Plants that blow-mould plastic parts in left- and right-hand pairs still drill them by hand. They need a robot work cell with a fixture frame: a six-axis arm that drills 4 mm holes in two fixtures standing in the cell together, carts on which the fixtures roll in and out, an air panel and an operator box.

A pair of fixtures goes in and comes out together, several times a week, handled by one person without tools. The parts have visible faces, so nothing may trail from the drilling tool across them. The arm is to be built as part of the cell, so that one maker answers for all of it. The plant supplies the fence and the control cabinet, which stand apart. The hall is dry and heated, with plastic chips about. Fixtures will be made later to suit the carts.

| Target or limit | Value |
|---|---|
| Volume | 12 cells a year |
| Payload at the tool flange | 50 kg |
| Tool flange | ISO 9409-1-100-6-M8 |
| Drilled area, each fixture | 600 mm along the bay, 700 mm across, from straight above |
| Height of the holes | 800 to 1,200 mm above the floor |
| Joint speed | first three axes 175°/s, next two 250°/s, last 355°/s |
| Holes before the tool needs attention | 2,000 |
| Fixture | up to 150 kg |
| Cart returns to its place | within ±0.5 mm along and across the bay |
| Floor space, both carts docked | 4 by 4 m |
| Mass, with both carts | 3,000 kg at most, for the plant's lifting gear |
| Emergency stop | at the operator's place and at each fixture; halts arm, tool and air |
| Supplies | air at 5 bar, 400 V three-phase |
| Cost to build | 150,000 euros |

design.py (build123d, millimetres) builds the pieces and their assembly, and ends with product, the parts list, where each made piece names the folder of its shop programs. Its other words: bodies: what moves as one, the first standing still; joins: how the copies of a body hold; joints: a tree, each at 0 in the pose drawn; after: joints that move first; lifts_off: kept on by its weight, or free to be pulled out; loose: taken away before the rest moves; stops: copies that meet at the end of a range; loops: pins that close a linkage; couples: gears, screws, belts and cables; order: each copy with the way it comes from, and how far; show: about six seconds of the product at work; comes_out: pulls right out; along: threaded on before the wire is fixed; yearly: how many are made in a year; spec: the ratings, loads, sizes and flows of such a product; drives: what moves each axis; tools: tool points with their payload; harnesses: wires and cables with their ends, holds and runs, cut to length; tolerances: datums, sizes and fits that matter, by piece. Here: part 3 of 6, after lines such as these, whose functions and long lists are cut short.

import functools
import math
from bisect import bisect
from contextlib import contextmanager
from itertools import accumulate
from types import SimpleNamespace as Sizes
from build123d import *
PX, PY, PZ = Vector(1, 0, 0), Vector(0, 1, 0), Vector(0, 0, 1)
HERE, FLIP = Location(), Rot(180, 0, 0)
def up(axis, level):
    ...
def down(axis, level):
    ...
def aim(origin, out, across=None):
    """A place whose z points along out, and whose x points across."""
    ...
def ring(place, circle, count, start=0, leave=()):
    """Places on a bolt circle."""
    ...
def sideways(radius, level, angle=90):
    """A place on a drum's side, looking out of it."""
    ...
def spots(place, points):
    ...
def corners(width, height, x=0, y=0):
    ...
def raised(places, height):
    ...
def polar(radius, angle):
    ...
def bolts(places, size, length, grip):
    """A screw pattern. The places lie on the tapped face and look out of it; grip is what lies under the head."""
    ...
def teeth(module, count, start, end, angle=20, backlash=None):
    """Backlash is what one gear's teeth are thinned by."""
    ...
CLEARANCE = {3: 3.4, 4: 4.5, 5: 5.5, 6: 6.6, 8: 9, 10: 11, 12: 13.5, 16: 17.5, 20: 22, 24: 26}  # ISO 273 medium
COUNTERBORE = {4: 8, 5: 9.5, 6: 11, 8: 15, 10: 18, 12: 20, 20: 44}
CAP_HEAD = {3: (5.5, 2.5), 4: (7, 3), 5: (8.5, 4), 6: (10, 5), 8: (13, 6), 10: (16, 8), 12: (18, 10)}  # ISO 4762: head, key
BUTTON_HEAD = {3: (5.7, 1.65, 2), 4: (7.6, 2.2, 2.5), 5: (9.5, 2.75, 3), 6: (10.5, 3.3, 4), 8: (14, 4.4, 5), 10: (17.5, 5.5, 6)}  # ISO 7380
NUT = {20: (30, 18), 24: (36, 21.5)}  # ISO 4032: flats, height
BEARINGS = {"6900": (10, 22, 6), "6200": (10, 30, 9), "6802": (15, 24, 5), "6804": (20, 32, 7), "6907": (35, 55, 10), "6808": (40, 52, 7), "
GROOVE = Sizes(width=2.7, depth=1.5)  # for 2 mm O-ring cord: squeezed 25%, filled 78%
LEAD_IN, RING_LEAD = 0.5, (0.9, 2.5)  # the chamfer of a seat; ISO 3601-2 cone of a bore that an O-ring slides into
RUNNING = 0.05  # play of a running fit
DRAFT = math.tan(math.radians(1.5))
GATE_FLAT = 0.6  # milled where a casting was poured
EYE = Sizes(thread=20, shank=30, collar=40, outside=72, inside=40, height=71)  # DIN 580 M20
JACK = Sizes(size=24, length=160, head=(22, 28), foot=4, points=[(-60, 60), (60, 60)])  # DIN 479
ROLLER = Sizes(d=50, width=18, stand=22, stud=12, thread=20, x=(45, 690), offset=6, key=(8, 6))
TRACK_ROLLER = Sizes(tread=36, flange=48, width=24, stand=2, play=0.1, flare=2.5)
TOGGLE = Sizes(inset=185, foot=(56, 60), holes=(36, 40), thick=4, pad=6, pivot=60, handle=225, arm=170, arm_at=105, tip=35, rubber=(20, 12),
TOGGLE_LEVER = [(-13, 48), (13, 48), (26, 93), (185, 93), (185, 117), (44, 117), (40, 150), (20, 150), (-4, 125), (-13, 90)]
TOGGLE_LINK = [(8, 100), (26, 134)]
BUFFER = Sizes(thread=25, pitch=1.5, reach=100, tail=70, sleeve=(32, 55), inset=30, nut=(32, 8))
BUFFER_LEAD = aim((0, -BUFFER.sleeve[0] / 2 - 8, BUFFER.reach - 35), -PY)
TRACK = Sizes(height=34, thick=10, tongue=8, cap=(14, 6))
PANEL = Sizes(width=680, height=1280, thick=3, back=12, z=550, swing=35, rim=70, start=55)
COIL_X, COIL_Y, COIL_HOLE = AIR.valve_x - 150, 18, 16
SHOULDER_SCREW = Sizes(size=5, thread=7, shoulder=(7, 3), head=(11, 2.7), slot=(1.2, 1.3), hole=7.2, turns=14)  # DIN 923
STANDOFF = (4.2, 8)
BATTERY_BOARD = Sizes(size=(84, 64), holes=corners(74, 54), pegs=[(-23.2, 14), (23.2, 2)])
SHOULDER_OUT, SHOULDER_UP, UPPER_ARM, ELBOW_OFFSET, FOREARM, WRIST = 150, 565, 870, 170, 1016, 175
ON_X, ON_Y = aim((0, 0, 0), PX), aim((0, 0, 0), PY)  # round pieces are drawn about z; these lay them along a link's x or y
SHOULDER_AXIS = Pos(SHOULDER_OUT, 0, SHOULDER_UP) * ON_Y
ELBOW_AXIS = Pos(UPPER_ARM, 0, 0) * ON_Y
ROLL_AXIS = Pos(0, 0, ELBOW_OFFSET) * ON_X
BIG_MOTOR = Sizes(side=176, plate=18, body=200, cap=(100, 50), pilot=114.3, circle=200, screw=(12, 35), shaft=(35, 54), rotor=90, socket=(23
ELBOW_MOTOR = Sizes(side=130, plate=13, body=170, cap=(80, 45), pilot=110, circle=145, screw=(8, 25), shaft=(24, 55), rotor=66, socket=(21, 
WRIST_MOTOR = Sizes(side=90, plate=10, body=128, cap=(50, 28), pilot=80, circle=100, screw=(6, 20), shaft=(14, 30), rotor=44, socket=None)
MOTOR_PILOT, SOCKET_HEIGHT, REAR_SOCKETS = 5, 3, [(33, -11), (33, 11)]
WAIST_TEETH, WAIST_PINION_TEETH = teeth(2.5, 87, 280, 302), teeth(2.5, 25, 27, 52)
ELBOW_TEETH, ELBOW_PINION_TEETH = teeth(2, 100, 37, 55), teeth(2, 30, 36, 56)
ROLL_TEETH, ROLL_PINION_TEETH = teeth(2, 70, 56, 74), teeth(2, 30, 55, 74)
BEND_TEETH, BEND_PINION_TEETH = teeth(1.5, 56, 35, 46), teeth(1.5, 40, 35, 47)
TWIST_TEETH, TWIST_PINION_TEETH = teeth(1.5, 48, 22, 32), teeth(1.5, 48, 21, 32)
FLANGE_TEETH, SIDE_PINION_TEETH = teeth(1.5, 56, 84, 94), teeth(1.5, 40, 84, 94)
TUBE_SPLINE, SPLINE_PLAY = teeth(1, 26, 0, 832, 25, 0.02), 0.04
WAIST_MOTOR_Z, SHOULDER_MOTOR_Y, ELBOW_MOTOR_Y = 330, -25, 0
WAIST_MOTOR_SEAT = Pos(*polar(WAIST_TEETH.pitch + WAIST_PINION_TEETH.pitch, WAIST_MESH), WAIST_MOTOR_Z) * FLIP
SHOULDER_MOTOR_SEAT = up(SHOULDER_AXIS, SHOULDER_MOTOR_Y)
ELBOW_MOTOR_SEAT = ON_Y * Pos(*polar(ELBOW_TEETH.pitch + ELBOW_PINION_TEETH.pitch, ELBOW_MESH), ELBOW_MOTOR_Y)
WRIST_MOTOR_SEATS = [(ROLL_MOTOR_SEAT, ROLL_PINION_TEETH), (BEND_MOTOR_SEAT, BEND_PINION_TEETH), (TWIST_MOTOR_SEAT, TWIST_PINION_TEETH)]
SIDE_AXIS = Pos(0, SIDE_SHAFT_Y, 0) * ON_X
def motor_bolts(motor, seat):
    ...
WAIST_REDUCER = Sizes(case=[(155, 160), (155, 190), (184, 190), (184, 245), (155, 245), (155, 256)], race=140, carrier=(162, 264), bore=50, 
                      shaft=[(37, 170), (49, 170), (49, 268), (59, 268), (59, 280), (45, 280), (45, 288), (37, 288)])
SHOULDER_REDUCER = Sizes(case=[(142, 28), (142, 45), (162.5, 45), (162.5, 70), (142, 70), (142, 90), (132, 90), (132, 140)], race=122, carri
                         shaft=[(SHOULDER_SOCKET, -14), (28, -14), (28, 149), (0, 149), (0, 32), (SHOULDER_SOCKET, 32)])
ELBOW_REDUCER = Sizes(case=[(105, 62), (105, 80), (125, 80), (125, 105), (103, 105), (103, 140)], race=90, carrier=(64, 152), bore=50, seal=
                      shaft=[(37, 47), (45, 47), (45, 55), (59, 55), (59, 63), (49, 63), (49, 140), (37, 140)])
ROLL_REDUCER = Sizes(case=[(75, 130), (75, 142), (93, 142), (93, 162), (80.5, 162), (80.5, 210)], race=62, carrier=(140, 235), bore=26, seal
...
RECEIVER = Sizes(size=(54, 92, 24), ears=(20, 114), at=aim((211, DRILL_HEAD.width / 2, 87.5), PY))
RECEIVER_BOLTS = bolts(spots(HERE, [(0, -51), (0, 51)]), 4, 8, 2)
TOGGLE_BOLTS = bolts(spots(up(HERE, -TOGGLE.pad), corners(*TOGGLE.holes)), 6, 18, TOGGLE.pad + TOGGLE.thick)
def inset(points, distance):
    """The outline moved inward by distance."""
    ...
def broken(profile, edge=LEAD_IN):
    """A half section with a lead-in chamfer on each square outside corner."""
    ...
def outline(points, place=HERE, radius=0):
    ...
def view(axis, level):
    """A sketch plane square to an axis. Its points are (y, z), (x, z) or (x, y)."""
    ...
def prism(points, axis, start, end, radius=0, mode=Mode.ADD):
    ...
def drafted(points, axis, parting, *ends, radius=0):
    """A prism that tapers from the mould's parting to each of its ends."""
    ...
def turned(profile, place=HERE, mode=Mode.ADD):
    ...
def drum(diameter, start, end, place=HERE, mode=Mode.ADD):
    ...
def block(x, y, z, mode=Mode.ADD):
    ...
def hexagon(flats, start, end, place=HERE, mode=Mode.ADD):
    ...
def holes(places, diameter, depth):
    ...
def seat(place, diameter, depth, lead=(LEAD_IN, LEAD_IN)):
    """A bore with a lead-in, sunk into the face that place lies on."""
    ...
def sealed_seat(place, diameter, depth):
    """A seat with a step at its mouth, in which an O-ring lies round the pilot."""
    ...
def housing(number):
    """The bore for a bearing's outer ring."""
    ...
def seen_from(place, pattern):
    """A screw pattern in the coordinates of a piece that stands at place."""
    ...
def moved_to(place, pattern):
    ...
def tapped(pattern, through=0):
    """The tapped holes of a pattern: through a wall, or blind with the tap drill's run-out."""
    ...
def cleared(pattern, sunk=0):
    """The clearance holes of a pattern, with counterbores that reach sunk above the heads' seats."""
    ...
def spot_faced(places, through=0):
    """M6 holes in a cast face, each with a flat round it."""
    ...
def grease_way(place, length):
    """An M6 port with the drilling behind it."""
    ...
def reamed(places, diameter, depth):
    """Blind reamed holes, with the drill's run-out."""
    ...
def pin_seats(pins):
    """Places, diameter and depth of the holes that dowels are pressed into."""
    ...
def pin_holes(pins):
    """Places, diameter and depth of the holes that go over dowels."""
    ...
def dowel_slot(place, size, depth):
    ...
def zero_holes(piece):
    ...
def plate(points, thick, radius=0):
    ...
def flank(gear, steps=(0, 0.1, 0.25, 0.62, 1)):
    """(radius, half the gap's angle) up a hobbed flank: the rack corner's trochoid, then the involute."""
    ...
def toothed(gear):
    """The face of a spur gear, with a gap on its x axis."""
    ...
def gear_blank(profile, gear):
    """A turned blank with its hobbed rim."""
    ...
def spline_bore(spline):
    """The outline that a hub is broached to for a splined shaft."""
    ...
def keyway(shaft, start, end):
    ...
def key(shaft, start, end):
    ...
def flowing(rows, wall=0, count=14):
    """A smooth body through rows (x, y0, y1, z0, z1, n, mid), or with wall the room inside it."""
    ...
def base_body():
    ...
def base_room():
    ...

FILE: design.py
def make_base():
    """Foot flange, drum and the tail that takes the cable sockets. One dowel stands in a reamed hole, the other in a slot."""
    (hole, slot), *dowel = pin_holes(BASE_DOWELS)
    with BuildPart() as part:
        add(base_body())
        add(base_room(), mode=Mode.SUBTRACT)
        seat(up(HERE, BASE.top), 2 * WAIST_REDUCER.seal[0], BASE.top - BASE.floor, RING_LEAD)
        sealed_seat(up(HERE, BASE.floor), TUBE_BORE, 20)
        tapped(WAIST_CASE_BOLTS)
        tapped(moved_to(up(HERE, BASE.floor), CABLE_TUBE_BOLTS))
        for pattern in (PLATE_BOLTS, SOCKET_EARTH, BASE_EARTH):
            tapped(pattern)
        cleared(BASE_HOLES, sunk=10)
        cleared(BASE_PINS)
        holes([BREATHER_SEAT], 12, 30)
        grease_way(VENTS["waist"], BASE.drain)
        reamed([hole], *dowel)
        dowel_slot(slot, *dowel)
        holes(*zero_holes("Base"))
    return part.part


def ridge(low, high, reach):
    """An outline (across the parting, level) that is highest and lowest on the parting line."""
    return [(-reach, low + reach * DRAFT), (0, low), (reach, low + reach * DRAFT), (reach, high - reach * DRAFT), (0, high), (-reach, high - reach * DRAFT)]


def swapped(points):
    return [(b, a) for a, b in points]


@functools.cache
def turret_body():
    with BuildPart() as rib:
        prism(TURRET_RIB, "x", *TURRET_RIB_X, 12)
        prism(swapped(ridge(*TURRET_RIB_X, 200)), "z", 0, 500, mode=Mode.INTERSECT)
    with BuildPart() as body:
        turned(TABLE)
        prism(ridge(TURRET.underside - 4, TABLE[-1][1], 240), "x", -240, 240, mode=Mode.INTERSECT)
        pad = [(MOTOR_PAD.x[0] - 6, MOTOR_PAD.low), (MOTOR_PAD.x[1] + 6, MOTOR_PAD.low), (MOTOR_PAD.x[1] + 6, WAIST_MOTOR_Z + 8), (MOTOR_PAD.x[0] - 6, WAIST_MOTOR_Z + 8)]
        drafted(pad, "y", 0, -MOTOR_PAD.reach, 50, radius=9)
        drafted(PEDESTAL, "y", 0, SHOULDER_MOTOR_Y, TURRET.back)
        turned([(0, SHOULDER_MOTOR_Y), (TURRET.disc - 5, SHOULDER_MOTOR_Y), (TURRET.disc - 1, SHOULDER_MOTOR_Y + 5), (TURRET.disc, 0), (TURRET.disc - 1, TURRET.back), (0, TURRET.back)], SHOULDER_AXIS)
        pad = [polar(TURRET.disc + rise, DISC_PAD.angle + way * DISC_PAD.half) for rise, way in ((-10, -1), (DISC_PAD.height + 2, -1), (DISC_PAD.height + 2, 1), (-10, 1))]
        drafted([(SHOULDER_OUT + x, SHOULDER_UP + z) for x, z in pad], "y", 0, SHOULDER_MOTOR_Y + 7, TURRET.back - 2, radius=3)
        add(rib.part)
    return body.part

def make_turret():
    """The table that turns on the waist, with the upright disc that carries the shoulder."""
    with BuildPart() as part:
        add(turret_body())
        block((-50, 50), (TABLE[1][0] - TURRET_GATE_FLAT, 300), (0, 400), Mode.SUBTRACT)
        drum(2 * WAIST_REDUCER.case[2][0] + 8, 250, TURRET.underside, mode=Mode.SUBTRACT)
        seat(down(HERE, TURRET.underside), 2 * WAIST_REDUCER.race, WAIST_REDUCER.carrier[1] - TURRET.underside)
        drum(TURRET.chamber[0], TURRET.underside, TURRET.chamber[1], mode=Mode.SUBTRACT)
        seat(down(HERE, TURRET.chamber[1]), *LIP_SEAL[1:])
        drum(LIP_SEAL[0] + 2, TURRET.chamber[1], WAIST_MOTOR_Z + 10, mode=Mode.SUBTRACT)
        extrude(outline(corners(TURRET.recess, TURRET.recess), WAIST_MOTOR_SEAT * FLIP, 12), 20, mode=Mode.SUBTRACT)
        sealed_seat(WAIST_MOTOR_SEAT * FLIP, BIG_MOTOR.pilot, MOTOR_PILOT + 1)
        holes([WAIST_MOTOR_SEAT * FLIP], TURRET.pinion[0], WAIST_MOTOR_Z - TURRET.pinion[1])
        seat(up(SHOULDER_AXIS, TURRET.back), 2 * SHOULDER_REDUCER.race, TURRET.back - SHOULDER_REDUCER.carrier[0])
        sealed_seat(SHOULDER_MOTOR_SEAT * FLIP, BIG_MOTOR.pilot, MOTOR_PILOT + 1)
        drum(TURRET.pinion[0], SHOULDER_MOTOR_Y, TURRET.back, SHOULDER_AXIS, Mode.SUBTRACT)
        cleared(WAIST_CARRIER_BOLTS, sunk=30)
        cleared(SHOULDER_CARRIER_BOLTS, sunk=20)
        for pattern in (motor_bolts(BIG_MOTOR, WAIST_MOTOR_SEAT), motor_bolts(BIG_MOTOR, SHOULDER_MOTOR_SEAT), SHOULDER_COVER_BOLTS, DISC_PLUGS):
            tapped(pattern)
        spot_faced(TURRET_POSTS)
        spot_faced([NIPPLES["waist"]], through=12)
        holes(*zero_holes("Turret"))
    return part.part


@functools.cache
def upper_arm_body():
    with BuildPart() as body:
        add(flowing(ARM_ROWS))
        turned(SHOULDER_HUB, ON_Y * Rot(0, 0, 180))
        turned(ELBOW_HUB, ELBOW_AXIS)
        drafted(ARM_LUG, "z", 0, -ARM_LUG_HEIGHT, radius=8)
        drafted(ARM_PAD, "z", 0, -ARM_PAD_HEIGHT, radius=4)
    return body.part


@functools.cache
def upper_arm_room():
    with BuildPart() as room:
        add(flowing(ARM_ROWS, ARM_WALL))
        drum(2 * SHOULDER_HUB[1][0] - 10, 0, CUP_BACK[-1][1] + 6, ON_Y * Rot(0, 0, 180), Mode.SUBTRACT)
        drum(2 * CUP_BACK[-1][0] + 4, 0, CUP_BACK[0][1] + 4, ON_Y * Rot(0, 0, 180), Mode.SUBTRACT)
        drum(2 * ELBOW_HUB[1][0], 0, ELBOW_ROOM[4][1] + 2, ELBOW_AXIS, Mode.SUBTRACT)
        turned(SHOULDER_ROOM, ON_Y * Rot(0, 0, 180))
        turned(ELBOW_ROOM, ELBOW_AXIS)
    return room.part


def make_upper_arm():
    """A hollow beam between a closed cup, which keeps the shoulder reducer's grease in, and the elbow hub; the cables run up inside it."""
    with BuildPart() as part:
        add(upper_arm_body())
        add(upper_arm_room(), mode=Mode.SUBTRACT)
        turned(CUP_ROOM, ON_Y * Rot(0, 0, 180), Mode.SUBTRACT)
        (flange, face), (pilot, end) = SHOULDER_REDUCER.case[3], SHOULDER_REDUCER.case[5]
        drum(2 * flange + 3, face - 5, face, ON_Y, Mode.SUBTRACT)
        seat(down(ON_Y, face), 2 * pilot, end - face + 1, RING_LEAD)
        seat(down(ELBOW_AXIS, ELBOW_HUB[0][1]), 2 * ELBOW_REDUCER.race, ELBOW_REDUCER.carrier[1] - ELBOW_HUB[0][1])
        drum(ELBOW_SPOT, ELBOW_REDUCER.carrier[1] + ELBOW_CARRIER_BOLTS.grip, ELBOW_ROOM[4][1], ELBOW_AXIS, Mode.SUBTRACT)
        drum(TUBE_BORE, ELBOW_HUB[0][1], ELBOW_ROOM[4][1], ELBOW_AXIS, Mode.SUBTRACT)
        holes([ELBOW_TUBE_SEAT], TUBE_BORE + 2 * GROOVE.width, GROOVE.depth)
        tapped(CUP_PLUGS, through=CUP.wall)
        grease_way(NIPPLES["shoulder"], CUP.feed)
        drum(GREASE.socket, 0, 30, ON_Y * VENTS["shoulder"], Mode.SUBTRACT)
        holes(*zero_holes("Upper arm"))
        cleared(ELBOW_CARRIER_BOLTS)
        tapped(SHOULDER_LID_BOLTS, through=LID_RIM)
        for pattern in (SHOULDER_CASE_BOLTS, ELBOW_LID_BOLTS, moved_to(ELBOW_TUBE_SEAT, CABLE_TUBE_BOLTS), bolts([HUB_POST], 6, SPACER.stud, 0)):
            tapped(pattern)
    return part.part


@functools.cache
def elbow_case_body():
    walls = []
    for points, span in ((GEAR_BLOCK, (-5, ELBOW.wall[0] + 10)), (FRONT_WALL, ELBOW.wall)):
        with BuildPart() as wall:
            prism(points, "x", span[0] - 1, span[1] + 1, 8)
            prism(swapped(ridge(*span, 220)), "z", -200, 300, mode=Mode.INTERSECT)
        walls.append(wall.part)
    with BuildPart() as body:
        turned([(0, ELBOW_MOTOR_Y), (ELBOW.drum, ELBOW_MOTOR_Y), (ELBOW.drum - 2, ELBOW.face), (0, ELBOW.face)], ON_Y)
        drafted(MOTOR_PLATE, "y", ELBOW_MOTOR_Y, ELBOW.plate, radius=12)
        drafted(MOTOR_BOSS, "y", ELBOW_MOTOR_Y, MOTOR_BOSS_TOP, radius=12)
        add(walls)
        drum(ELBOW.nose[0], ELBOW.wall[0] + 8, ELBOW.nose[1], ROLL_AXIS)
        drafted(NOSE_BOSS, "y", ELBOW_MOTOR_Y, -72, radius=8)
    return body.part


def make_elbow_case():
    """The drum of the elbow reducer, with the gear case of the three wrist motors above it."""
    with BuildPart() as part:
        add(elbow_case_body())
        drum(2 * ELBOW_REDUCER.case[2][0] + 2, ELBOW.face, ELBOW.face + 45, ON_Y, Mode.SUBTRACT)
        seat(up(ON_Y, ELBOW.face), 2 * ELBOW_REDUCER.seal[0], ELBOW.face - ELBOW.chamber, RING_LEAD)
        seat(up(ON_Y, ELBOW.chamber), *LIP_SEAL[1:])
        drum(LIP_SEAL[0] + 2, 0, ELBOW.chamber, ON_Y, Mode.SUBTRACT)
        sealed_seat(ELBOW_MOTOR_SEAT * FLIP, ELBOW_MOTOR.pilot, MOTOR_PILOT + 1)
        holes([ELBOW_MOTOR_SEAT * FLIP], ELBOW.pinion[0], ELBOW.pinion[1] - ELBOW_MOTOR_Y)
        seat(up(ROLL_AXIS, ELBOW.nose[1]), 2 * ROLL_REDUCER.seal[0], ELBOW.nose[1] - ELBOW.roll_room, RING_LEAD)
        drum(ELBOW.gear_room[0], ELBOW.gear_room[1], ELBOW.roll_room, ROLL_AXIS, Mode.SUBTRACT)
        holes([place for place, _ in WRIST_MOTOR_SEATS], ELBOW.spot, 8)
        for place, gear in WRIST_MOTOR_SEATS:
            sealed_seat(place * FLIP, WRIST_MOTOR.pilot, gear.end + 2)
            tapped(motor_bolts(WRIST_MOTOR, place))
        for pattern in (ELBOW_CASE_BOLTS, ROLL_CASE_BOLTS, motor_bolts(ELBOW_MOTOR, ELBOW_MOTOR_SEAT), REAR_COVER_BOLTS):
            tapped(pattern)
        spot_faced([ELBOW_POST])
        spot_faced([NIPPLES["roll"], NIPPLES["elbow"]], through=24)
        cleared(COLUMN_BOLTS)
        holes(*zero_holes("Elbow case"))
    return part.part


@functools.cache
def forearm_body():
    with BuildPart() as body:
        turned(FOREARM_SHELL, ON_X)
        for x, height in FOREARM_BOSSES:
            drafted(corners(FOREARM_BOSS, 1.6 * FOREARM_BOSS, x), "z", 0, height, radius=8)
    return body.part


def make_forearm():
    """A tapering tube with two pads for a user's brackets."""
    with BuildPart() as part:
        add(forearm_body())
        block((0, 400), (-50, 50), (FOREARM_SHELL[1][0] - GATE_FLAT, 100), Mode.SUBTRACT)
        turned(FOREARM_ROOM, ON_X, Mode.SUBTRACT)
        seat(down(ON_X, FOREARM_SHELL[0][1]), 2 * ROLL_REDUCER.race, 6)
        sealed_seat(up(ON_X, FOREARM_SHELL[-1][1]), NECK.spigot[0] + RUNNING, NECK.spigot[1] + 0.1)
        for inside, start, end in FOREARM_SEATS:
            turned([(inside / 2, start), (100, start), (100, end), (inside / 2, end)], ON_X, Mode.SUBTRACT)
        cleared(ROLL_CARRIER_BOLTS)
        cleared(moved_to(Pos(FOREARM, 0, 0), NECK_BOLTS))
        reamed(*pin_holes(ROLL_DOWEL))
        reamed(*pin_holes(moved_to(Pos(FOREARM, 0, 0), NECK_DOWEL)))
        holes(*zero_holes("Forearm"))
        tapped(bolts([Pos(x, 0, height) for x, height in FOREARM_BOSSES], 8, 8, 0))
    return part.part


@functools.cache
def wrist_neck_body():
    diameter, back, front = NECK.flange
    with BuildPart() as body:
        add(Rot(90, 0, 0) * flowing(NECK_ROWS, count=9))
        turned([(0, back - NECK.spigot[1]), (diameter / 2, back - NECK.spigot[1]), (diameter / 2, front - 2), (40, front + 1), (0, front + 1)], ON_X)
        turned([(0, NECK.y[0]), (NECK.barrel - 1, NECK.y[0]), (NECK.barrel, 0), (NECK.barrel - 1, NECK.y[1] - 5), (NECK.barrel - 6, NECK.y[1]), (0, NECK.y[1])], ON_Y)
    return body.part


def make_wrist_neck():
    """The slim neck whose barrel holds the bevel gears of the last two axes."""
    diameter, back, _ = NECK.flange
    mouth = back - NECK.spigot[1]
    with BuildPart() as part:
        add(wrist_neck_body())
        block((mouth, 0), (diameter / 2 - GATE_FLAT, 100), (-50, 50), Mode.SUBTRACT)
        turned(corners(diameter / 2, 2 * NECK.spigot[1], (NECK.spigot[0] + diameter / 2) / 2, mouth), ON_X, Mode.SUBTRACT)
        drum(2 * NECK.barrel + 10, NECK.y[0] - 10, NECK.y[0], ON_Y, Mode.SUBTRACT)
        seat(down(ON_Y, NECK.y[0]), NECK.pocket[0], NECK.pocket[1] - NECK.y[0])
        seat(up(ON_Y, NECK.y[1]), NECK.seat[0] + RUNNING, NECK.y[1] - NECK.seat[1])
        drum(NECK.web, 0, NECK.y[1], ON_Y, Mode.SUBTRACT)
        seat(down(ON_X, mouth), housing("6907"), BEARINGS["6907"][2] + 1)
        drum(NECK.relief[0], mouth, NECK.relief[1], ON_X, Mode.SUBTRACT)
        drum(housing("6808"), mouth, NECK.bearing + PINION_SHIM.thick, ON_X, Mode.SUBTRACT)
        drum(NECK.nose[0], NECK.bearing, NECK.nose[1], ON_X, Mode.SUBTRACT)
        tapped(NECK_BOLTS)
        reamed(*pin_seats(NECK_DOWEL))
        holes(*zero_holes("Wrist neck"))
        tapped(moved_to(BEND_REDUCER_SEAT, WRIST_CARRIER_BOLTS))
        tapped(CARTRIDGE_BOLTS, through=NECK.seat[1] - NECK.pocket[1])
    return part.part


def cheek(radius, half, y, shrink=0):
    """A fork cheek's outline: round about the bend axis, with straight flanks to the nose."""
    r, front, half = radius - shrink, FORK.front - shrink, half - shrink
    angle = math.degrees(math.atan2(half, front) + math.acos(r / math.hypot(front, half)))
    with BuildSketch(Plane(view("y", y))) as sketch:
        with BuildLine():
            ThreePointArc(polar(r, angle), (-r, 0), polar(r, -angle))
            Polyline(polar(r, -angle), (front, -half), (front, half), polar(r, angle))
        make_face()
        fillet(sketch.vertices().group_by(Axis.X)[-1], 8)
    return sketch.sketch


@functools.cache
def wrist_fork_body():
    with BuildPart() as body:
        turned(FORK_NOSE, ON_X)
        for (radius, outside, half), way in ((FORK.near, -1), (FORK.far, 1)):
            extrude(cheek(radius, half, way * FORK.gap), outside - FORK.gap, dir=PY * way)
        length, width, half = FORK.pad
        drafted(corners(length, width, sum(FORK.spur) / 2, FORK.gap + 2 - width / 2), "z", 0, -half, half)  # the wall round the side pinion
    return body.part


def make_wrist_fork():
    """Its near cheek holds the bend reducer, its far cheek the side shaft, its nose the flange reducer."""
    front, outside = FORK_NOSE[-1][1], FORK.far[1]
    x0, x1 = FORK.spur
    with BuildPart() as part:
        add(wrist_fork_body())
        block((-50, 50), (-100, 0), (FORK.near[0] - GATE_FLAT, 100), Mode.SUBTRACT)
        seat(up(ON_X, front), FORK.bores[0][0], front - FORK.bores[0][1], RING_LEAD)
        for diameter, level in FORK.bores[1:]:
            drum(diameter, level, front, ON_X, Mode.SUBTRACT)
        flange, face = WRIST_REDUCER.case[4]
        drum(2 * flange + 2, face, 60, BEND_REDUCER_SEAT, Mode.SUBTRACT)
        seat(up(BEND_REDUCER_SEAT, face), 2 * WRIST_REDUCER.seal[0], 15, RING_LEAD)
        drum(FORK.lip[0], FORK.gap - 1, outside, ON_Y, Mode.SUBTRACT)
        seat(up(ON_Y, outside), housing("6712"), outside - FORK.lip[1])
        prism(corners(x0 + 8, 2 * FORK.slot[0], (x0 + 8) / 2), "y", FORK.slot[1], outside, FORK.corner, Mode.SUBTRACT)
        for half, floor in FORK.steps:
            prism(corners(x1 - x0, 2 * half, (x0 + x1) / 2), "y", floor, outside, FORK.corner, Mode.SUBTRACT)
        tapped(BEND_CASE_BOLTS, through=15)
        tapped(FLANGE_CASE_BOLTS)
        tapped(SIDE_COVER_BOLTS)
        reamed(*pin_seats(SIDE_COVER_DOWELS))
        holes(*zero_holes("Wrist fork"))
    return part.part


def side_cover_boss():
    """The outline of the side cover's rib and hump."""
    (x0, x1, half, _), (rib, _, tail) = SIDE_COVER.hump, SIDE_COVER.rib
    return outline([(tail, -rib), (x0, -rib), (x0, -half), (x1, -half), (x1, half), (x0, half), (x0, rib), (tail, rib)], HERE, 6)


def make_side_cover():
    """It closes the far cheek and carries the side shaft's bearings; two dowels set its meshes."""
    face = FORK.far[1]
    x0, x1, half, low = SIDE_COVER.pillow
    h0, h1, hump_half, top = SIDE_COVER.hump
    with BuildPart() as part:
        extrude(cheek(FORK.far[0], FORK.far[2], face), SIDE_COVER.plate, dir=PY)
        extrude(view("y", face) * side_cover_boss(), SIDE_COVER.rib[1] - face, dir=PY)
        prism(corners(h1 - h0, 2 * hump_half, (h0 + h1) / 2), "y", face, top, 6)
        prism(corners(x1 - x0, 2 * half, (x0 + x1) / 2), "y", low, face, 3)
        prism(corners(FORK.spur[1] - FORK.spur[0], 2 * SIDE_COVER.room[0], sum(FORK.spur) / 2), "y", face, SIDE_COVER.room[1], SIDE_COVER.corner, Mode.SUBTRACT)
        holes([down(ON_Y, face)], *SIDE_COVER.relief)
        drum(SIDE_COVER.bore, x0, x1, SIDE_AXIS, Mode.SUBTRACT)
        holes([down(SIDE_AXIS, x0), up(SIDE_AXIS, x1)], housing("6900"), BEARINGS["6900"][2] + END_PLAY / 2)
        cleared(SIDE_COVER_BOLTS)
        holes(*pin_holes(SIDE_COVER_DOWELS))
    return part.part


# ================================================================ Arm: covers
def shoulder_hood(wall):
    s = SHOULDER_COVER
    a, b, c = (Vector(p) for p in s.facet)
    with BuildPart() as hood:
        prism(inset(s.side, wall), "y", -400, 0)
        prism(inset(s.plan, wall), "z", 0, 800, mode=Mode.INTERSECT)
        split(bisect_by=Plane(a, z_dir=(b - a).cross(c - a)).offset(-wall), keep=Keep.BOTTOM)
        fillet([e for e in hood.edges() if e.center().Y < s.plan[0][1] - wall - 1], s.edge - wall)
    return hood.part


def make_shoulder_cover():
    """A hood over the waist and shoulder motors; it drops on from above."""
    s = SHOULDER_COVER
    with BuildPart() as part:
        prism(s.rib, "x", 200, 300, 5)
        prism(inset(s.side, -s.rib_high), "y", -400, 0, mode=Mode.INTERSECT)
        add(shoulder_hood(0))
        prism(s.flange, "y", SHOULDER_MOTOR_Y - s.flange_thick, SHOULDER_MOTOR_Y, 6)
        add(shoulder_hood(s.wall), mode=Mode.SUBTRACT)
        prism(s.opening, "y", -40, 0, mode=Mode.SUBTRACT)
        prism(s.floor, "z", 300, s.side[2][1] - 20, 10, Mode.SUBTRACT)
        cleared(SHOULDER_COVER_BOLTS)
    return part.part


def slab(points, y0, y1, edge, rounded):
    """A side outline drawn across from y0 to y1, with its corners and the rims named in rounded blended."""
    with BuildPart() as body:
        prism(points, "y", y0, y1, edge + 2)
        rims = body.edges().group_by(Axis.Y)
        fillet([e for k in rounded for e in rims[k]], edge)
    return body.part


def make_elbow_cover():
    """The hump over the wrist motors; it slides on from behind, and stands on three columns on the motor plate."""
    s = REAR_COVER
    with BuildPart() as part:
        add(slab(s.far, -s.half, s.half, s.edge, [-1]))
        prism(s.near, "y", -s.half, ELBOW_MOTOR_Y - 1, s.edge + 2)
        add(slab(inset(s.far, s.wall), s.wall - s.half, s.half - s.wall, s.edge - s.wall, [-1]), mode=Mode.SUBTRACT)
        prism(inset(s.near, s.wall), "y", s.wall - s.half, ELBOW_MOTOR_Y - 1, s.edge + 2 - s.wall, Mode.SUBTRACT)
        prism(s.window, "y", -s.half, s.wall - s.half, mode=Mode.SUBTRACT)
        for place in BULGE_BOLTS.places:
            drum(20, -14, 0, place)
        for place in REAR_COVER_BOLTS.places:
            drum(16, 0, REAR_COVER_BOLTS.grip, place)
        for place in COLUMN_BOLTS.places:
            drum(16, 10 - s.half, 0, place)
        drum(2 * ELBOW.drum + 4, ELBOW_MOTOR_Y - 1, s.half, ON_Y, Mode.SUBTRACT)
        block((-8, 100), (ELBOW_MOTOR_Y - 2, s.half), (100, 132), Mode.SUBTRACT)
        block((s.end, 100), (-300, 300), (-300, 300), Mode.SUBTRACT)
        cleared(REAR_COVER_BOLTS)
        holes(BULGE_BOLTS.places + COLUMN_BOLTS.places, BULGE_BOLTS.size + 1, 14)
    return part.part


def bulge(wall):
    s = SIDE_BULGE
    with BuildPart() as body:
        prism(inset(s.shoulder, wall), "y", -s.reach, 0, 10)
        prism(inset(s.end, wall), "x", -300, 100, 20, Mode.INTERSECT)
        add(slab(inset(s.side, wall), wall - s.reach, -100, s.edge - wall, [0]))
    return body.part


def make_motor_cover():
    """The bulge over the elbow motor and the cable loop."""
    with BuildPart() as part:
        add(bulge(0))
        for start, end, z in SIDE_BULGE.ribs:
            prism([(start, z), (end, z), (end, z + 16), (start, z + 16)], "y", -SIDE_BULGE.rib_reach, -150, 6)
        add(bulge(SIDE_BULGE.wall), mode=Mode.SUBTRACT)
        for place in BULGE_BOLTS.places:
            drum(20, 0, SIDE_BULGE.reach - REAR_COVER.half - 3, place)
        block((REAR_COVER.end, 100), (-300, 300), (-300, 300), Mode.SUBTRACT)
        block((-300, 100), (-REAR_COVER.half, 0), (-300, 300), Mode.SUBTRACT)
        cleared(BULGE_BOLTS, sunk=SIDE_BULGE.reach)
    return part.part


def half_washer(s):
    """Half of a ring that spreads the load of a flange's screws."""
    with BuildPart() as part:
        drum(s.outside, 0, s.thick)
        drum(s.bore, 0, s.thick, mode=Mode.SUBTRACT)
        holes(ring(up(HERE, s.thick), s.circle, s.count, 180 / s.count), CLEARANCE[6], s.thick)
        block((-s.outside, s.outside), (-s.outside, LIDS.seam / 2), (0, s.thick), Mode.SUBTRACT)
    return part.part


def make_root_washer():
    return half_washer(ROOT_WASHER)


def make_neck_washer():
    return half_washer(NECK_WASHER)


def make_shoulder_lid():
    """One half of the lid; the two close round the laid harness."""
    with BuildPart() as part:
        drum(LIDS.shoulder, 0, LID_THICK)
        drum(GROMMET.hole, 0, LID_THICK, mode=Mode.SUBTRACT)
        block((-LIDS.shoulder, LIDS.shoulder), (-LIDS.shoulder, LIDS.seam / 2), (0, LID_THICK), Mode.SUBTRACT)
        cleared(seen_from(up(ON_Y, ARM_OUTSIDE), SHOULDER_LID_BOLTS))
    return part.part


def make_elbow_lid():
    with BuildPart() as part:
        drum(LIDS.elbow, 0, LID_THICK)
        cleared(seen_from(up(ELBOW_AXIS, ARM_OUTSIDE), ELBOW_LID_BOLTS))
    return part.part


def make_base_gasket():
    return make_washer(BASE_GASKET)


def make_cable_shelf():
    with BuildPart() as part:
        plate(corners(CABLE_SHELF.length, CABLE_SHELF.width, BASE.tail + CABLE_SHELF.length / 2, -5), CABLE_SHELF.thick, 2)
        tapped(moved_to(up(BASE_CLAMP, CABLE_SHELF.thick - CABLE_SHELF.z), CLAMP_BOLT), through=CABLE_SHELF.thick)
        tapped(moved_to(up(HERE, CABLE_SHELF.thick - CABLE_SHELF.z), PLATE_EARTH), through=CABLE_SHELF.thick)
    return part.part


def make_connector_plate():
    s = CONNECTOR_PLATE
    with BuildPart() as part:
        plate(corners(s.width, s.height), s.thick, 6)
        cleared(seen_from(PLATE_SEAT, PLATE_BOLTS))
        for x in s.sockets:
            prism(corners(*s.cut, x), "z", 0, s.thick, 2, Mode.SUBTRACT)
            tapped(moved_to(Pos(x, 0, s.thick), SOCKET_BOLTS), through=s.thick)
        prism(corners(*BATTERY_LID.window), "z", 0, s.thick, 3, Mode.SUBTRACT)
        tapped(moved_to(up(HERE, s.thick), BATTERY_LID_BOLTS), through=s.thick)
    return part.part


def make_battery_lid():
    """It brings the battery board out on its lead, so that the cell is changed with the arm plugged in."""
    with BuildPart() as part:
        plate(corners(*BATTERY_LID.size), BATTERY_LID.thick, 4)
        cleared(BATTERY_LID_BOLTS)
        holes(spots(up(HERE, BATTERY_LID.thick), BATTERY_BOARD.holes), STANDOFF[0], BATTERY_LID.thick)
    return part.part


# ================================================================ Arm: gears and shafts
def centre_gear(profile, gear, pattern):
    with BuildPart() as part:
        gear_blank(profile, gear)
        cleared(pattern, sunk=10)
    return part.part


def make_waist_gear():
    return centre_gear(WAIST_GEAR, WAIST_TEETH, WAIST_GEAR_BOLTS)


def make_elbow_gear():
    return centre_gear(ELBOW_GEAR, ELBOW_TEETH, ELBOW_GEAR_BOLTS)


def make_roll_gear():
    return centre_gear(ROLL_GEAR, ROLL_TEETH, ROLL_GEAR_BOLTS)


def motor_pinion(profile, gear):
    (bore, start), (hub, _) = profile[:2]
    with BuildPart() as part:
        gear_blank(profile, gear)
        keyway(round(2 * bore), start, gear.end)
        holes([sideways(hub, SET_SCREW_LEVEL)], 6, hub)
    return part.part


def make_waist_pinion():
    return motor_pinion(WAIST_PINION, WAIST_PINION_TEETH)

def make_elbow_pinion():
    return motor_pinion(ELBOW_PINION, ELBOW_PINION_TEETH)


def make_roll_pinion():
    return motor_pinion(ROLL_PINION, ROLL_PINION_TEETH)


def make_bend_pinion():
    return motor_pinion(BEND_PINION, BEND_PINION_TEETH)


def make_twist_pinion():
    return motor_pinion(TWIST_PINION, TWIST_PINION_TEETH)


def make_bend_gear():
    with BuildPart() as part:
        gear_blank(BEND_GEAR, BEND_TEETH)
        prism(spline_bore(TUBE_SPLINE), "z", 0, 100, mode=Mode.SUBTRACT)
        holes([sideways(BEND_TEETH.pitch, BEND_SET_LEVEL)], 4, BEND_TEETH.pitch)
    return part.part


def make_twist_gear():
    with BuildPart() as part:
        gear_blank(TWIST_GEAR, TWIST_TEETH)
        cross_hole(DRIVE_SHAFT_PINS[0])
    return part.part


def make_flange_gear():
    with BuildPart() as part:
        gear_blank(FLANGE_GEAR, FLANGE_TEETH)
        keyway(14, 0, 100)
    return part.part


def cross_hole(level):
    drum(CROSS_PIN, -20, 20, Pos(0, 0, level) * ON_X, Mode.SUBTRACT)


def make_side_pinion():
    with BuildPart() as part:
        gear_blank(SIDE_PINION, SIDE_PINION_TEETH)
        cross_hole(SIDE_PIN_X)
    return part.part


def pinned_shaft(shaft):
    with BuildPart() as part:
        turned(broken(shaft.profile))
        for level in shaft.pins:
            cross_hole(level)
    return part.part


def make_cross_shaft():
    """It lies on the bend axis and carries a mitre gear at each end."""
    return pinned_shaft(CROSS_SHAFT)


def make_side_shaft():
    return pinned_shaft(SIDE_SHAFT)


def make_drive_tube():
    """A splined tube that takes the bend drive down the forearm."""
    s = DRIVE_TUBE.section
    with BuildPart() as part:
        extrude(toothed(TUBE_SPLINE), DRIVE_TUBE.length, dir=PZ)
        drum(s.d - 2 * s.wall, 0, DRIVE_TUBE.length, mode=Mode.SUBTRACT)
        holes(TUBE_MOUTHS, STEADY_RING.seat, STEADY_RING.depth)
        holes(TUBE_MOUTHS, STEADY_RING.way, STEADY_RING.depth - STEADY_RING.length)
        holes([TUBE_SET_HOLE.at], TUBE_SET_HOLE.d, s.wall)
    return part.part


def make_bevel_quill():
    """It runs on two bearings in the wrist neck. The bevel pinion is pressed into its front, and the drive tube is splined into its back."""
    with BuildPart() as part:
        turned(broken(BEVEL_QUILL))
        prism(spline_bore(TUBE_SPLINE), "z", 0, 200, mode=Mode.SUBTRACT)
        holes([sideways(BEVEL_QUILL[1][0], level) for level in (BEVEL_HUB.screw, BEVEL_SET_LEVEL)], 4, BEVEL_QUILL[1][0])
    return part.part


def make_drive_shaft():
    """It takes the flange drive down the inside of the drive tube."""
    with BuildPart() as part:
        for land in DRIVE_SHAFT.lands:
            drum(*land)
        for x in DRIVE_SHAFT_PINS:
            cross_hole(x - DRIVE_SHAFT_X)
    return part.part


# ================================================================ Arm: turned pieces
def make_cable_tube():
    """It keeps the cables off the gears where they pass through a hollow reducer."""
    with BuildPart() as part:
        turned(broken(CABLE_TUBE))
        cleared(CABLE_TUBE_BOLTS)
    return part.part


def make_steady_ring():
    """Two of them carry the drive shaft in the drive tube; the pair then whirls above 4900 rpm, and runs at 3400."""
    s = STEADY_RING
    with BuildPart() as part:
        turned(broken([(s.bore / 2, 0), ((s.seat + s.press) / 2, 0), ((s.seat + s.press) / 2, s.length), (s.bore / 2, s.length)], 0.3))
    return part.part


def make_bearing_sleeve():
    with BuildPart() as part:
        turned(broken(BEARING_SLEEVE))
    return part.part


def make_mitre_spacer():
    """Its length sets the mesh of the drive shaft's mitre gear."""
    with BuildPart() as part:
        turned(broken(MITRE_SPACER, 0.2))
    return part.part


def make_pinion_shim():
    """Its thickness sets the mesh of the bevel pinion."""
    return make_washer(PINION_SHIM)


def make_hub_shim():
    return make_washer(HUB_SHIM)


def make_cartridge():
    """It holds the cross shaft's bearings and is the journal of the fork's far cheek."""
    with BuildPart() as part:
        turned(broken(CARTRIDGE))
        cleared(seen_from(ON_Y, CARTRIDGE_BOLTS), sunk=10)
    return part.part


def make_bend_cap():
    with BuildPart() as part:
        turned(broken(BEND_CAP))
        cleared(seen_from(BEND_REDUCER_SEAT, BEND_CASE_BOLTS), sunk=10)
    return part.part


def make_seal_cap():
    with BuildPart() as part:
        turned(broken(SEAL_CAP))
        cleared(seen_from(ON_X, FLANGE_CASE_BOLTS), sunk=20)
    return part.part


def make_tool_flange():
    """ISO 9409-1-100-6-M8: 63 mm pilot, six M8 and an 8 mm dowel. Its spigot centres it on the carrier, whose dowel stands in a slot."""
    face = Pos(WRIST, 0, 0).inverse() * ON_X
    with BuildPart() as part:
        turned(broken(TOOL_FLANGE))
        cleared(seen_from(ON_X, moved_to(FLANGE_REDUCER_SEAT, TOOL_FLANGE_BOLTS)), sunk=10)
        tapped(seen_from(face, TOOL_BOLTS), through=20)
        holes([face.inverse() * TOOL_DOWEL], DOWEL.d, DOWEL.depth)
        dowel_slot(FLANGE_SLOT, FLANGE_DOWEL.size, FLANGE_THICK)
        holes(*zero_holes("Tool flange"))
    return part.part


# ================================================================ Tool
def make_tool_adapter():
    with BuildPart() as part:
        turned(broken(ADAPTER))
        cleared(seen_from(ON_X, TOOL_BOLTS), sunk=12)
        holes(raised(seen_from(ON_X, TOOL_BOLTS).places, TOOL_PLATE.x), COUNTERBORE[TOOL_BOLTS.size], 22)
        tapped(seen_from(ON_X, TOOL_PLATE_BOLTS), through=22)
        holes([ON_X.inverse() * TOOL_DOWEL * FLIP], DOWEL.d, DOWEL.depth)
        reamed(*pin_seats(seen_from(ON_X, HEAD_DOWELS)))
    return part.part


def side_plate_bolts(sheet):
    return bolts([aim((x, sheet.way * TOOL_PLATE.outline[3][0], z), PY * sheet.way) for x, z in SIDE_PLATE_POINTS], *SIDE_PLATE_SCREW, sheet.thick)


def make_tool_plate():
    face = up(ON_X, TOOL_PLATE.x)
    with BuildPart() as part:
        plate(TOOL_PLATE.outline, TOOL_PLATE.thick, 6)
        cleared(seen_from(face, TOOL_PLATE_BOLTS), sunk=10)
        cleared(seen_from(face, HEAD_BOLTS))
        holes(*pin_holes(seen_from(face, HEAD_DOWELS)))
        for sheet in (TOOL_EAR, TOOL_GUARD):
            tapped(seen_from(face, side_plate_bolts(sheet)))
    return part.part


def fold_axis(sheet):
    return Pos(0, sheet.base[-1][1], -sheet.radius)


def wing_of(sheet):
    return fold_axis(sheet) * Rot(sheet.angle, 0, 0) * Pos(0, 0, sheet.radius)


def folded(sheet):
    """A plate whose wing is bent down along its last edge."""
    plate(sheet.base, sheet.thick)
    (right, level), (left, _) = sheet.base[-2:]
    revolve(outline([(left, 0), (right, 0), (right, sheet.thick), (left, sheet.thick)], view("y", level)), Axis(fold_axis(sheet).position, -PX), -sheet.angle)
    extrude(outline(sheet.wing, wing_of(sheet)), sheet.thick)


def make_tool_ear():
    with BuildPart() as part:
        folded(TOOL_EAR)
        holes(spots(Pos(0, 0, TOOL_EAR.thick), SIDE_PLATE_POINTS), CLEARANCE[SIDE_PLATE_SCREW[0]], TOOL_EAR.thick)
    return part.part


def make_tool_guard():
    with BuildPart() as part:
        folded(TOOL_GUARD)
        holes(spots(Pos(0, 0, TOOL_GUARD.thick), SIDE_PLATE_POINTS) + [wing_of(TOOL_GUARD) * Pos(*GUARD_HOLE, TOOL_GUARD.thick)], CLEARANCE[SIDE_PLATE_SCREW[0]], TOOL_GUARD.thick)
        cleared(moved_to(wing_of(TOOL_GUARD), GUARD_PAD_BOLTS))
    return part.part


def make_guard_pad():
    with BuildPart() as part:
        plate(corners(GUARD_PAD.length, GUARD_PAD.width, *GUARD_PAD.at), GUARD_PAD.thick, 3)
        tapped(moved_to(up(HERE, GUARD_PAD.thick), GUARD_PAD_BOLTS), through=GUARD_PAD.thick)
    return part.part


# ================================================================ Bought: standard parts
def shank(size, length):
    return [(size / 2, 0), (size / 2, 0.6 - length), (size / 2 - 0.6, -length), (0, -length)]


def make_cap_screw(size, length):
    head, flats = CAP_HEAD[size]
    with BuildPart() as part:
        turned([(0, size), (head / 2 - 0.09 * size, size), (head / 2, 0.9 * size), (head / 2, 0), *shank(size, length)])
        hexagon(flats, 0.45 * size, size, mode=Mode.SUBTRACT)
    return part.part


def make_button_screw(size, length):
    head, height, flats = BUTTON_HEAD[size]
    with BuildPart() as part:
        turned([(0, height), (0.26 * head, height), (0.42 * head, 0.6 * height), (head / 2, 0.15 * height), (head / 2, 0), *shank(size, length)])
        hexagon(flats, 0.4 * height, height, mode=Mode.SUBTRACT)
    return part.part


def make_set_screw(size, length):
    with BuildPart() as part:
        turned([(0, 0), *shank(size, length)])
        hexagon(size / 2, -size / 2, 0, mode=Mode.SUBTRACT)
    return part.part


def make_stud(size, length):
    with BuildPart() as part:
        drum(size, -length, 0)
    return part.part


def make_jack_screw():
    flats, over_corners = JACK.head
    with BuildPart() as part:
        turned(broken([(0, 0), (over_corners / 2, 0), (over_corners / 2, flats), (0, flats)], 1.5))
        prism(corners(flats, flats), "z", 0, flats, mode=Mode.INTERSECT)
        turned([(0, 0), *shank(JACK.size, JACK.length)])
    return part.part


def make_dowel(size, length):
    with BuildPart() as part:
        turned(broken([(0, 0), (size / 2, 0), (size / 2, length), (0, length)], 0.3))
    return part.part


def make_nut(size):
    flats, height = NUT[size]
    with BuildPart() as part:
        hexagon(flats, 0, height)
        drum(size, 0, height, mode=Mode.SUBTRACT)
    return part.part


def bush(outside, inside, start, end):
    with BuildPart() as part:
        drum(outside, start, end)
        drum(inside, start, end, mode=Mode.SUBTRACT)
    return part.part


def make_standoff():
    return bush(STANDOFF[0], 3, 0, STANDOFF[1])


def make_insert():
    return bush(6, 5, -10, 0)


def make_washer(washer):
    with BuildPart() as part:
        drum(washer.outside, 0, washer.thick)
        drum(washer.bore, 0, washer.thick, mode=Mode.SUBTRACT)
    return part.part


def make_panel_grommet():
    hole, top = COIL_HOLE / 2, PANEL.thick
    with BuildPart() as part:
        turned([(hole - 1.5, -2), (hole + 2, -2), (hole + 2, 0), (hole, 0), (hole, top), (hole + 1, top), (hole - 0.5, top + 2), (hole - 1.5, top + 2)])
    return part.part


def make_shoulder_screw():
    s = SHOULDER_SCREW
    (shoulder, neck), (head, height) = s.shoulder, s.head
    with BuildPart() as part:
        turned([(0, neck + height), (head / 2 - 0.5, neck + height), (head / 2, neck + height - 0.5), (head / 2, neck), (shoulder / 2, neck), (shoulder / 2, 0), *shank(s.size, s.thread)])
        prism(corners(2 * head, s.slot[0]), "z", neck + height - s.slot[1], neck + height, mode=Mode.SUBTRACT)
    return part.part


def raceway(radius, start, end, depth):
    """The side of a half section along which two rings of a bearing run."""
    third = (end - start) / 3
    return [(radius, start), (radius, start + third), (radius - depth, (start + end) / 2), (radius, end - third), (radius, end)]


def make_inner_ring(number):
    bore, outside, width = BEARINGS[number]
    with BuildPart() as part:
        turned([(bore / 2, width), (bore / 2, 0), *raceway(bore / 2 + 0.16 * (outside - bore), 0, width, 0.8)])
    return part.part


def make_outer_ring(number):
    bore, outside, width = BEARINGS[number]
    with BuildPart() as part:
        turned([(outside / 2, width), (outside / 2, 0), *raceway(bore / 2 + 0.16 * (outside - bore) + RUNNING, 0, width, 0.8)])
    return part.part


def make_o_ring(bore):
    with BuildPart() as part:
        turned([(bore / 2 + 1 + x, z) for x, z in (polar(1, a) for a in range(0, 360, 45))])
    return part.part


def make_lip_seal():
    shaft, outside, width = (size / 2 for size in LIP_SEAL)
    with BuildPart() as part:
        turned([(shaft + 1, 0), (outside, 0), (outside, 2 * width), (outside - 2, 2 * width), (outside - 2, 2), (shaft + 3, 2), (shaft + 2, 7), (shaft, 7), (shaft, 5)])
    return part.part


def make_eye_bolt():
    wire = (EYE.outside - EYE.inside) / 4
    with BuildPart() as part:
        turned([(0, 12), (12, 12), (EYE.collar / 2, 7), (EYE.collar / 2, 0), *shank(EYE.thread, EYE.shank)])
        with Locations(Pos(0, 0, EYE.height - EYE.outside / 2 + 2) * ON_Y):
            Torus(EYE.inside / 2 + wire, wire)
    return part.part


# ================================================================ Bought: motors and reducers
def motor_sockets(motor):
    """The mouths of a motor's power and encoder sockets."""
    if not motor.socket:
        return spots(down(HERE, -motor.body - SOCKET_HEIGHT), REAR_SOCKETS)
    return [aim((motor.side / 2 + SOCKET_HEIGHT, 0, -motor.socket[1]), PX), aim((motor.cap[0] / 2 + SOCKET_HEIGHT, 0, -motor.body - motor.cap[1] / 2), PX)]


def rotor(motor, play=0):
    """Half section of shaft, magnet rotor and brake disc."""
    r, core, back = motor.shaft[0] / 2 + play, motor.rotor / 2 + 10 * play, -motor.body
    return [(0, motor.shaft[1]), (r, motor.shaft[1]), (r, play - 20), (core, play - 20), (core, 0.65 * back - play), (r, 0.65 * back - play),
            (r, 0.8 * back + play), (core, 0.8 * back + play), (core, 0.85 * back - play), (r, 0.85 * back - play), (r, back + 4 - play), (0, back + 4 - play)]


def make_motor(motor):
    """Stator housing with flange, pilot and brake."""
    with BuildPart() as part:
        prism(corners(motor.side, motor.side), "z", -motor.plate, 0, 14)
        prism([polar((motor.side / 2 - 2) / math.cos(math.pi / 8), 22.5 + 45 * k) for k in range(8)], "z", -motor.body, 0)
        turned(broken([(0, -1), (motor.pilot / 2 - 0.02, -1), (motor.pilot / 2 - 0.02, MOTOR_PILOT), (0, MOTOR_PILOT)]))
        for mouth in motor_sockets(motor)[:1 if motor.socket else 2]:
            drum(motor.socket[0] if motor.socket else 17, -SOCKET_HEIGHT - 4, 0, mouth)
        turned(rotor(motor, RUNNING), mode=Mode.SUBTRACT)
        cleared(motor_bolts(motor, HERE))
    return part.part


def make_motor_shaft(motor):
    with BuildPart() as part:
        turned(broken(rotor(motor)))
        key(motor.shaft[0], 7, motor.shaft[1] - 2)
    return part.part


def make_encoder(motor):
    diameter, length = motor.cap
    with BuildPart() as part:
        drum(diameter, -motor.body - length, -motor.body)
        fillet(part.edges().sort_by(Axis.Z)[0], 6)
        if motor.socket:
            drum(14, -SOCKET_HEIGHT - 4, 0, motor_sockets(motor)[1])
    return part.part


def make_reducer_case(unit, pattern, sunk=0, vent=None):
    """The pin ring with the outer races of the main bearings; on a solid reducer a bridge steadies the input shaft."""
    radius, *levels = unit.seal
    start, end = unit.case[0][1], unit.case[-1][1]
    with BuildPart() as part:
        turned(broken([(r - RUNNING, z) for r, z in unit.case] + raceway(unit.race + 0.02, start, end, 1)[::-1]))
        if hasattr(unit, "bridge"):
            (width, low, high), rim = unit.bridge, unit.case[-1][0] - 0.6
            block((-width / 2, width / 2), (-rim, rim), (end - 1, high))
            drum(2 * unit.bore + 8, low, high)
            drum(2 * unit.race + 1, end - 1, low, mode=Mode.SUBTRACT)
            drum(2 * unit.bore - 1.9, low, high, mode=Mode.SUBTRACT)
        for level in levels:
            turned(corners(2 * GROOVE.depth, GROOVE.width, radius, level), mode=Mode.SUBTRACT)
        cleared(pattern, sunk)
        if vent:
            grease_way(vent, 50)
    return part.part


def make_reducer_carrier(unit, threads=None, through=None, pins=None):
    """The carrier with its cranks and lobed discs, drawn as one."""
    start, end = unit.carrier
    race = raceway(unit.race - RUNNING, unit.case[0][1], unit.case[-1][1], 1)[1:-1]
    with BuildPart() as part:
        turned(broken([(unit.race - RUNNING, start), *race, (unit.race - RUNNING, end), (unit.bore, end), (unit.bore, start)]))
        turned(corners(5, 10, unit.bore, (start + end) / 2))
        if hasattr(unit, "output"):
            turned(broken([(unit.bore + 5, unit.output[1]), unit.output[:2], unit.output[::2], (unit.bore + 5, unit.output[2])]))
        if threads:
            tapped(threads)
            turned(corners(GROOVE.width, 2 * GROOVE.depth, (unit.ring[0] + GROOVE.width) / 2), unit.ring[1], Mode.SUBTRACT)
        if through:
            turned(broken(corners(10, 6, (NECK.pocket[0] - RUNNING) / 2 - 5)))  # its pilot in the wrist neck
            cleared(through, sunk=30)
        if pins:
            reamed(*pin_seats(pins))
    return part.part


def make_reducer_input(unit, profile, threads=None, keyed=None, slotted=None):
    with BuildPart() as part:
        turned(broken(profile, 0.3))
        turned(corners(5 + 2 * RUNNING, 10 + 2 * RUNNING, unit.bore, sum(unit.carrier) / 2), mode=Mode.SUBTRACT)
        if threads:
            tapped(threads, through=threads.length - threads.grip + 1)
        if keyed:
            key(14, *keyed)
        if slotted:
            keyway(BIG_MOTOR.shaft[0], *slotted)
    return part.part


def bevel(module, count, mate, face, back):
    """A bevel gear with its apex at the origin; back is the half section from the heel round to the toe."""
    cone = math.atan2(count, mate)
    run, out = Vector(math.sin(cone), 0, math.cos(cone)), Vector(math.cos(cone), 0, -math.sin(cone))
    reach = module * count / 2 / math.sin(cone)
    virtual, toe = teeth(module, count / math.cos(cone), 0, 0, backlash=BEVEL.backlash), 1 - face / reach
    side = [polar(r, 180 / virtual.count - a) for r, a in flank(virtual, (0.1, 0.35, 0.56, 0.78, 1))]
    side = [(-1.6 * module, side[0][1])] + [(h - virtual.pitch, t) for h, t in side]
    heel = [run * reach + out * h + PY * t for h, t in side + [(h, -t) for h, t in side[::-1]]]
    tooth = Solid.make_loft([Wire.make_polygon([p * scale for p in heel]) for scale in (0.995, toe * 1.005)], ruled=True)
    root = run * reach - out * 1.25 * module
    foot = root - out * module
    turned([(root.X * toe, root.Z * toe), (root.X, root.Z), (foot.X, foot.Z), *back, (foot.X * toe, foot.Z * toe)])
    add([Rot(0, 0, (k + 0.5) * 360 / count) * tooth for k in range(count)])


def make_bevel_pinion():
    with BuildPart() as part:
        bevel(BEVEL.module, BEVEL.pinion, BEVEL.wheel, BEVEL.face, BEVEL_PINION)
    return part.part


def make_bevel_wheel():
    with BuildPart() as part:
        bevel(BEVEL.module, BEVEL.wheel, BEVEL.pinion, BEVEL.face, BEVEL_WHEEL)
        keyway(14, 0, 50)
    return part.part


def make_mitre_gear(back=MITRE_HUB, pin=MITRE.pin):
    with BuildPart() as part:
        bevel(MITRE.module, MITRE.count, MITRE.count, MITRE.face, back)
        drum(CROSS_PIN, -11.5, 11.5, Pos(0, 0, pin) * ON_X, Mode.SUBTRACT)
    return part.part


def make_arm_socket():
    """Bulkhead housing with its crimp insert."""
    width, height = CONNECTOR_PLATE.cut
    with BuildPart() as part:
        plate(corners(44, 114), SOCKET_BOLTS.grip, 4)
        prism(corners(43, 93), "z", 0, 28, 5)
        prism(corners(width - 1, height - 1), "z", -12, 0, 3)
        prism(corners(width - 1, height - 1), "z", 14, 28, 3, Mode.SUBTRACT)
        cleared(SOCKET_BOLTS)
    return part.part


def make_spacer(length):
    with BuildPart() as part:
        hexagon(SPACER.flats, 0, length)
        turned([(0, 0), *shank(6, SPACER.stud)])
        tapped(moved_to(up(HERE, length), CLAMP_BOLT))
    return part.part


def clamp_eye(bore):
    return Pos(0, bore / 2 + CLAMP.reach, bore / 2 + CLAMP.band) * ON_X


def make_cable_clamp(bore):
    """A rubber-lined clamp, DIN 3016."""
    with BuildPart() as part:
        plate(corners(CLAMP.width, bore / 2 + 2 * CLAMP.reach, 0, bore / 4 + 2), CLAMP.band, 3)
        drum(bore + 1.8 * CLAMP.band, -CLAMP.width / 2, CLAMP.width / 2, clamp_eye(bore))
        drum(bore + 0.1, -CLAMP.width, CLAMP.width, clamp_eye(bore), Mode.SUBTRACT)
        cleared(CLAMP_BOLT)
    return part.part


def make_grommet():
    """It is slit, so that it goes round the finished harness."""
    bore, hole, rim, top = CLAMP.trunk / 2, GROMMET.hole / 2, GROMMET.rim / 2, LID_THICK
    with BuildPart() as part:
        turned([(bore, -GROMMET.inside), (hole - 2, -GROMMET.inside), (hole + 1.5, 0), (hole, 0), (hole, top), (rim, top), (rim - 2, top + 3), (bore + 5, GROMMET.outside), (bore, GROMMET.outside)])
    return part.part


def make_waist_grommet():
    """It shuts the waist's cable way. Its thin skin is slit; it gives where the sleeved trunk leans on it, and lets it turn."""
    s = WAIST_GROMMET
    bore, hole, rim = CLAMP.trunk / 2, (s.hole + s.press) / 2, s.rim / 2
    with BuildPart() as part:
        turned([(bore, 6), (hole - 5, 0), (hole - 5, -s.depth), (hole - 1, -s.depth), (hole, 2 - s.depth), (hole, 0), (rim, 0), (rim, s.skin), (hole - 5, s.skin + 1), (bore, s.skin + 6)])
    return part.part


def make_grease_nipple():
    with BuildPart() as part:
        turned([(0, 11), (2, 11), (3.25, 8.5), (2.3, 6), (2.3, 0), *shank(6, 5)])
        hexagon(7, 0, 3)
    return part.part


def make_grease_vent():
    with BuildPart() as part:
        turned([(0, 9), (3, 9), (3, 0), *shank(6, 5)[1:]])
        hexagon(8, 0, 5)
    return part.part


def make_screw_plug():
    with BuildPart() as part:
        turned([(0, 9), (11, 9), (13, 7), (13, 0), *shank(DISC_PLUGS.size, DISC_PLUGS.length)])
        hexagon(6, 3, 9, mode=Mode.SUBTRACT)
    return part.part


def make_breather():
    """It vents the base's cable room."""
    with BuildPart() as part:
        turned([(0, 52), (9, 52), (11, 48), (11, 0), *shank(12, 12)])
        hexagon(24, 0, 10)
        drum(6, -12, 46, mode=Mode.SUBTRACT)
    return part.part


def make_drill_head():
    s = DRILL_HEAD
    axis = Pos(0, 0, s.z) * ON_X
    with BuildPart() as part:
        prism(s.outline, "y", -s.width / 2, s.width / 2, 6)
        chamfer([e for k in (0, -1) for e in part.edges().group_by(Axis.Y)[k]], 3)
        drum(s.nose[0], 230, s.nose[1], axis)
        prism(s.hook, "y", -10, 10, 2)
        turned([(max(r, 0), x) for r, x in inset(s.journal, -RUNNING)], axis, Mode.SUBTRACT)
        block(*s.bay, Mode.SUBTRACT)
        block(*s.window, Mode.SUBTRACT)
        holes([aim((s.port[0], -s.width / 2, s.port[1]), -PY)], s.port[2], 6)
        tapped(HEAD_BOLTS)
        tapped(moved_to(RECEIVER.at, RECEIVER_BOLTS))
        reamed(*pin_holes(HEAD_DOWELS))
    return part.part


def make_safety_receiver():
    with BuildPart() as part:
        plate(corners(*RECEIVER.size[:2]), RECEIVER.size[2], 4)
        chamfer(part.edges().group_by(Axis.Z)[-1], 2)
        plate(corners(*RECEIVER.ears), RECEIVER_BOLTS.grip, 4)
        cleared(RECEIVER_BOLTS)
    return part.part


def make_drill_battery():
    with BuildPart() as part:
        prism(DRILL_HEAD.battery, "y", -35, 35, 4)
    return part.part


def make_drill_radio():
    """The plastic cover of the head's radio link."""
    s = DRILL_HEAD
    with BuildPart() as part:
        prism(corners(*s.radio), "y", -s.width / 2 - s.radio_height, -s.width / 2, 3)
        chamfer(part.edges().group_by(Axis.Y)[0], 1.5)
    return part.part


def make_drill_spindle():
    """Spindle with its collet, drawn shut."""
    s = DRILL_HEAD
    with BuildPart() as part:
        turned(s.journal)
        turned([(0, 262), (s.spindle[0] / 2, 262), (s.spindle[0] / 2, s.spindle[1] - 22), (7, s.chuck), (0, s.chuck)])
        drum(s.bit[0] - 0.03, s.bit[1], s.chuck, mode=Mode.SUBTRACT)
    return part.part


def make_drill_bit():
    diameter, start, tip = DRILL_HEAD.bit
    with BuildPart() as part:
        turned([(0, start), (diameter / 2, start), (diameter / 2, tip - 0.3 * diameter), (0, tip)])
    return part.part


# ================================================================ Bought: stations and carts
def make_roller_stud():
    with BuildPart() as part:
        turned([(0, ROLLER.stand + ROLLER.width), *raceway(8, ROLLER.stand, ROLLER.stand + ROLLER.width, 1)[::-1], (8, 0), *shank(ROLLER.stud, ROLLER.thread)])
        hexagon(19, 0, ROLLER.stand - 1)
        hexagon(ROLLER.key[0], -ROLLER.key[1], 0, up(HERE, ROLLER.stand + ROLLER.width), Mode.SUBTRACT)
    return part.part


def make_roller():
    start, end = ROLLER.stand, ROLLER.stand + ROLLER.width
    with BuildPart() as part:
        turned(broken([(ROLLER.d / 2, end), (ROLLER.d / 2, start), *raceway(8 + RUNNING, start, end, 1)], 1))
    return part.part


def make_track_stud():
    start, end = TRACK_ROLLER.stand, TRACK_ROLLER.stand + TRACK_ROLLER.width
    with BuildPart() as part:
        turned([(0, end), *raceway(11, start, end, 1)[::-1], (11, 0), *shank(ROLLER.stud, ROLLER.thread)])
        hexagon(ROLLER.key[0], -ROLLER.key[1], 0, up(HERE, end), Mode.SUBTRACT)
    return part.part


def make_track_roller():
    s = TRACK_ROLLER
    start, middle, end, half = s.stand, s.stand + s.width / 2, s.stand + s.width, (TRACK.tongue + s.play) / 2
    groove = [(s.flange / 2, middle + half + s.flare), (s.tread / 2, middle + half), (s.tread / 2, middle - half), (s.flange / 2, middle - half - s.flare)]
    with BuildPart() as part:
        turned(broken([(s.flange / 2, end), *groove, (s.flange / 2, start), *raceway(11 + RUNNING, start, end, 1)]))
    return part.part


def make_stop_buffer():
    """A shock absorber in its stop sleeve, with the switch underneath."""
    s = BUFFER
    radius, neck = s.sleeve[0] / 2, s.reach - s.sleeve[1]
    with BuildPart() as part:  # its plunger is drawn pushed home
        turned(broken([(0, s.reach), (radius, s.reach), (radius, neck), (s.thread / 2, neck), (s.thread / 2, -s.tail), (0, -s.tail)], 1))
        extrude(outline(corners(14, 30), BUFFER_LEAD, 2), -12)
    return part.part


def make_buffer_nut():
    with BuildPart() as part:
        hexagon(BUFFER.nut[0], 0, BUFFER.nut[1])
        drum(BUFFER.thread, 0, BUFFER.nut[1], mode=Mode.SUBTRACT)
    return part.part


def make_toggle_base():
    with BuildPart() as part:
        plate(corners(*TOGGLE.foot), TOGGLE.thick, 4)
        for way in (-1, 1):
            prism([(-24, 2), (24, 2), (14, TOGGLE.pivot + 12), (-14, TOGGLE.pivot + 12)], "y", way * 8.1, way * 12, 3)
        drum(8, -14, 14, Pos(0, 0, TOGGLE.pivot) * ON_Y)
        cleared(TOGGLE_BOLTS)
    return part.part

def make_toggle_lever():
    """Arm, spindle and handle, drawn shut."""
    with BuildPart() as part:
        prism(TOGGLE_LEVER, "y", -8, 8, 4)
        drum(8, TOGGLE.tip + TOGGLE.rubber[1], TOGGLE.arm_at + 26, Pos(TOGGLE.arm, 0, 0))
        hexagon(13, TOGGLE.arm_at - 18, TOGGLE.arm_at + 18, Pos(TOGGLE.arm, 0, 0))
        with BuildSketch(Plane.XZ) as link:
            SlotCenterPoint((Vector(TOGGLE_LINK[0]) + Vector(TOGGLE_LINK[1])) / 2, TOGGLE_LINK[1], 16)
        extrude(link.sketch, 11, both=True)
        for x, z in TOGGLE_LINK:
            drum(10, -14, 14, Pos(x, 0, z) * ON_Y)
        drum(8 + 2 * RUNNING, -14, 14, Pos(0, 0, TOGGLE.pivot) * ON_Y, Mode.SUBTRACT)
    return part.part
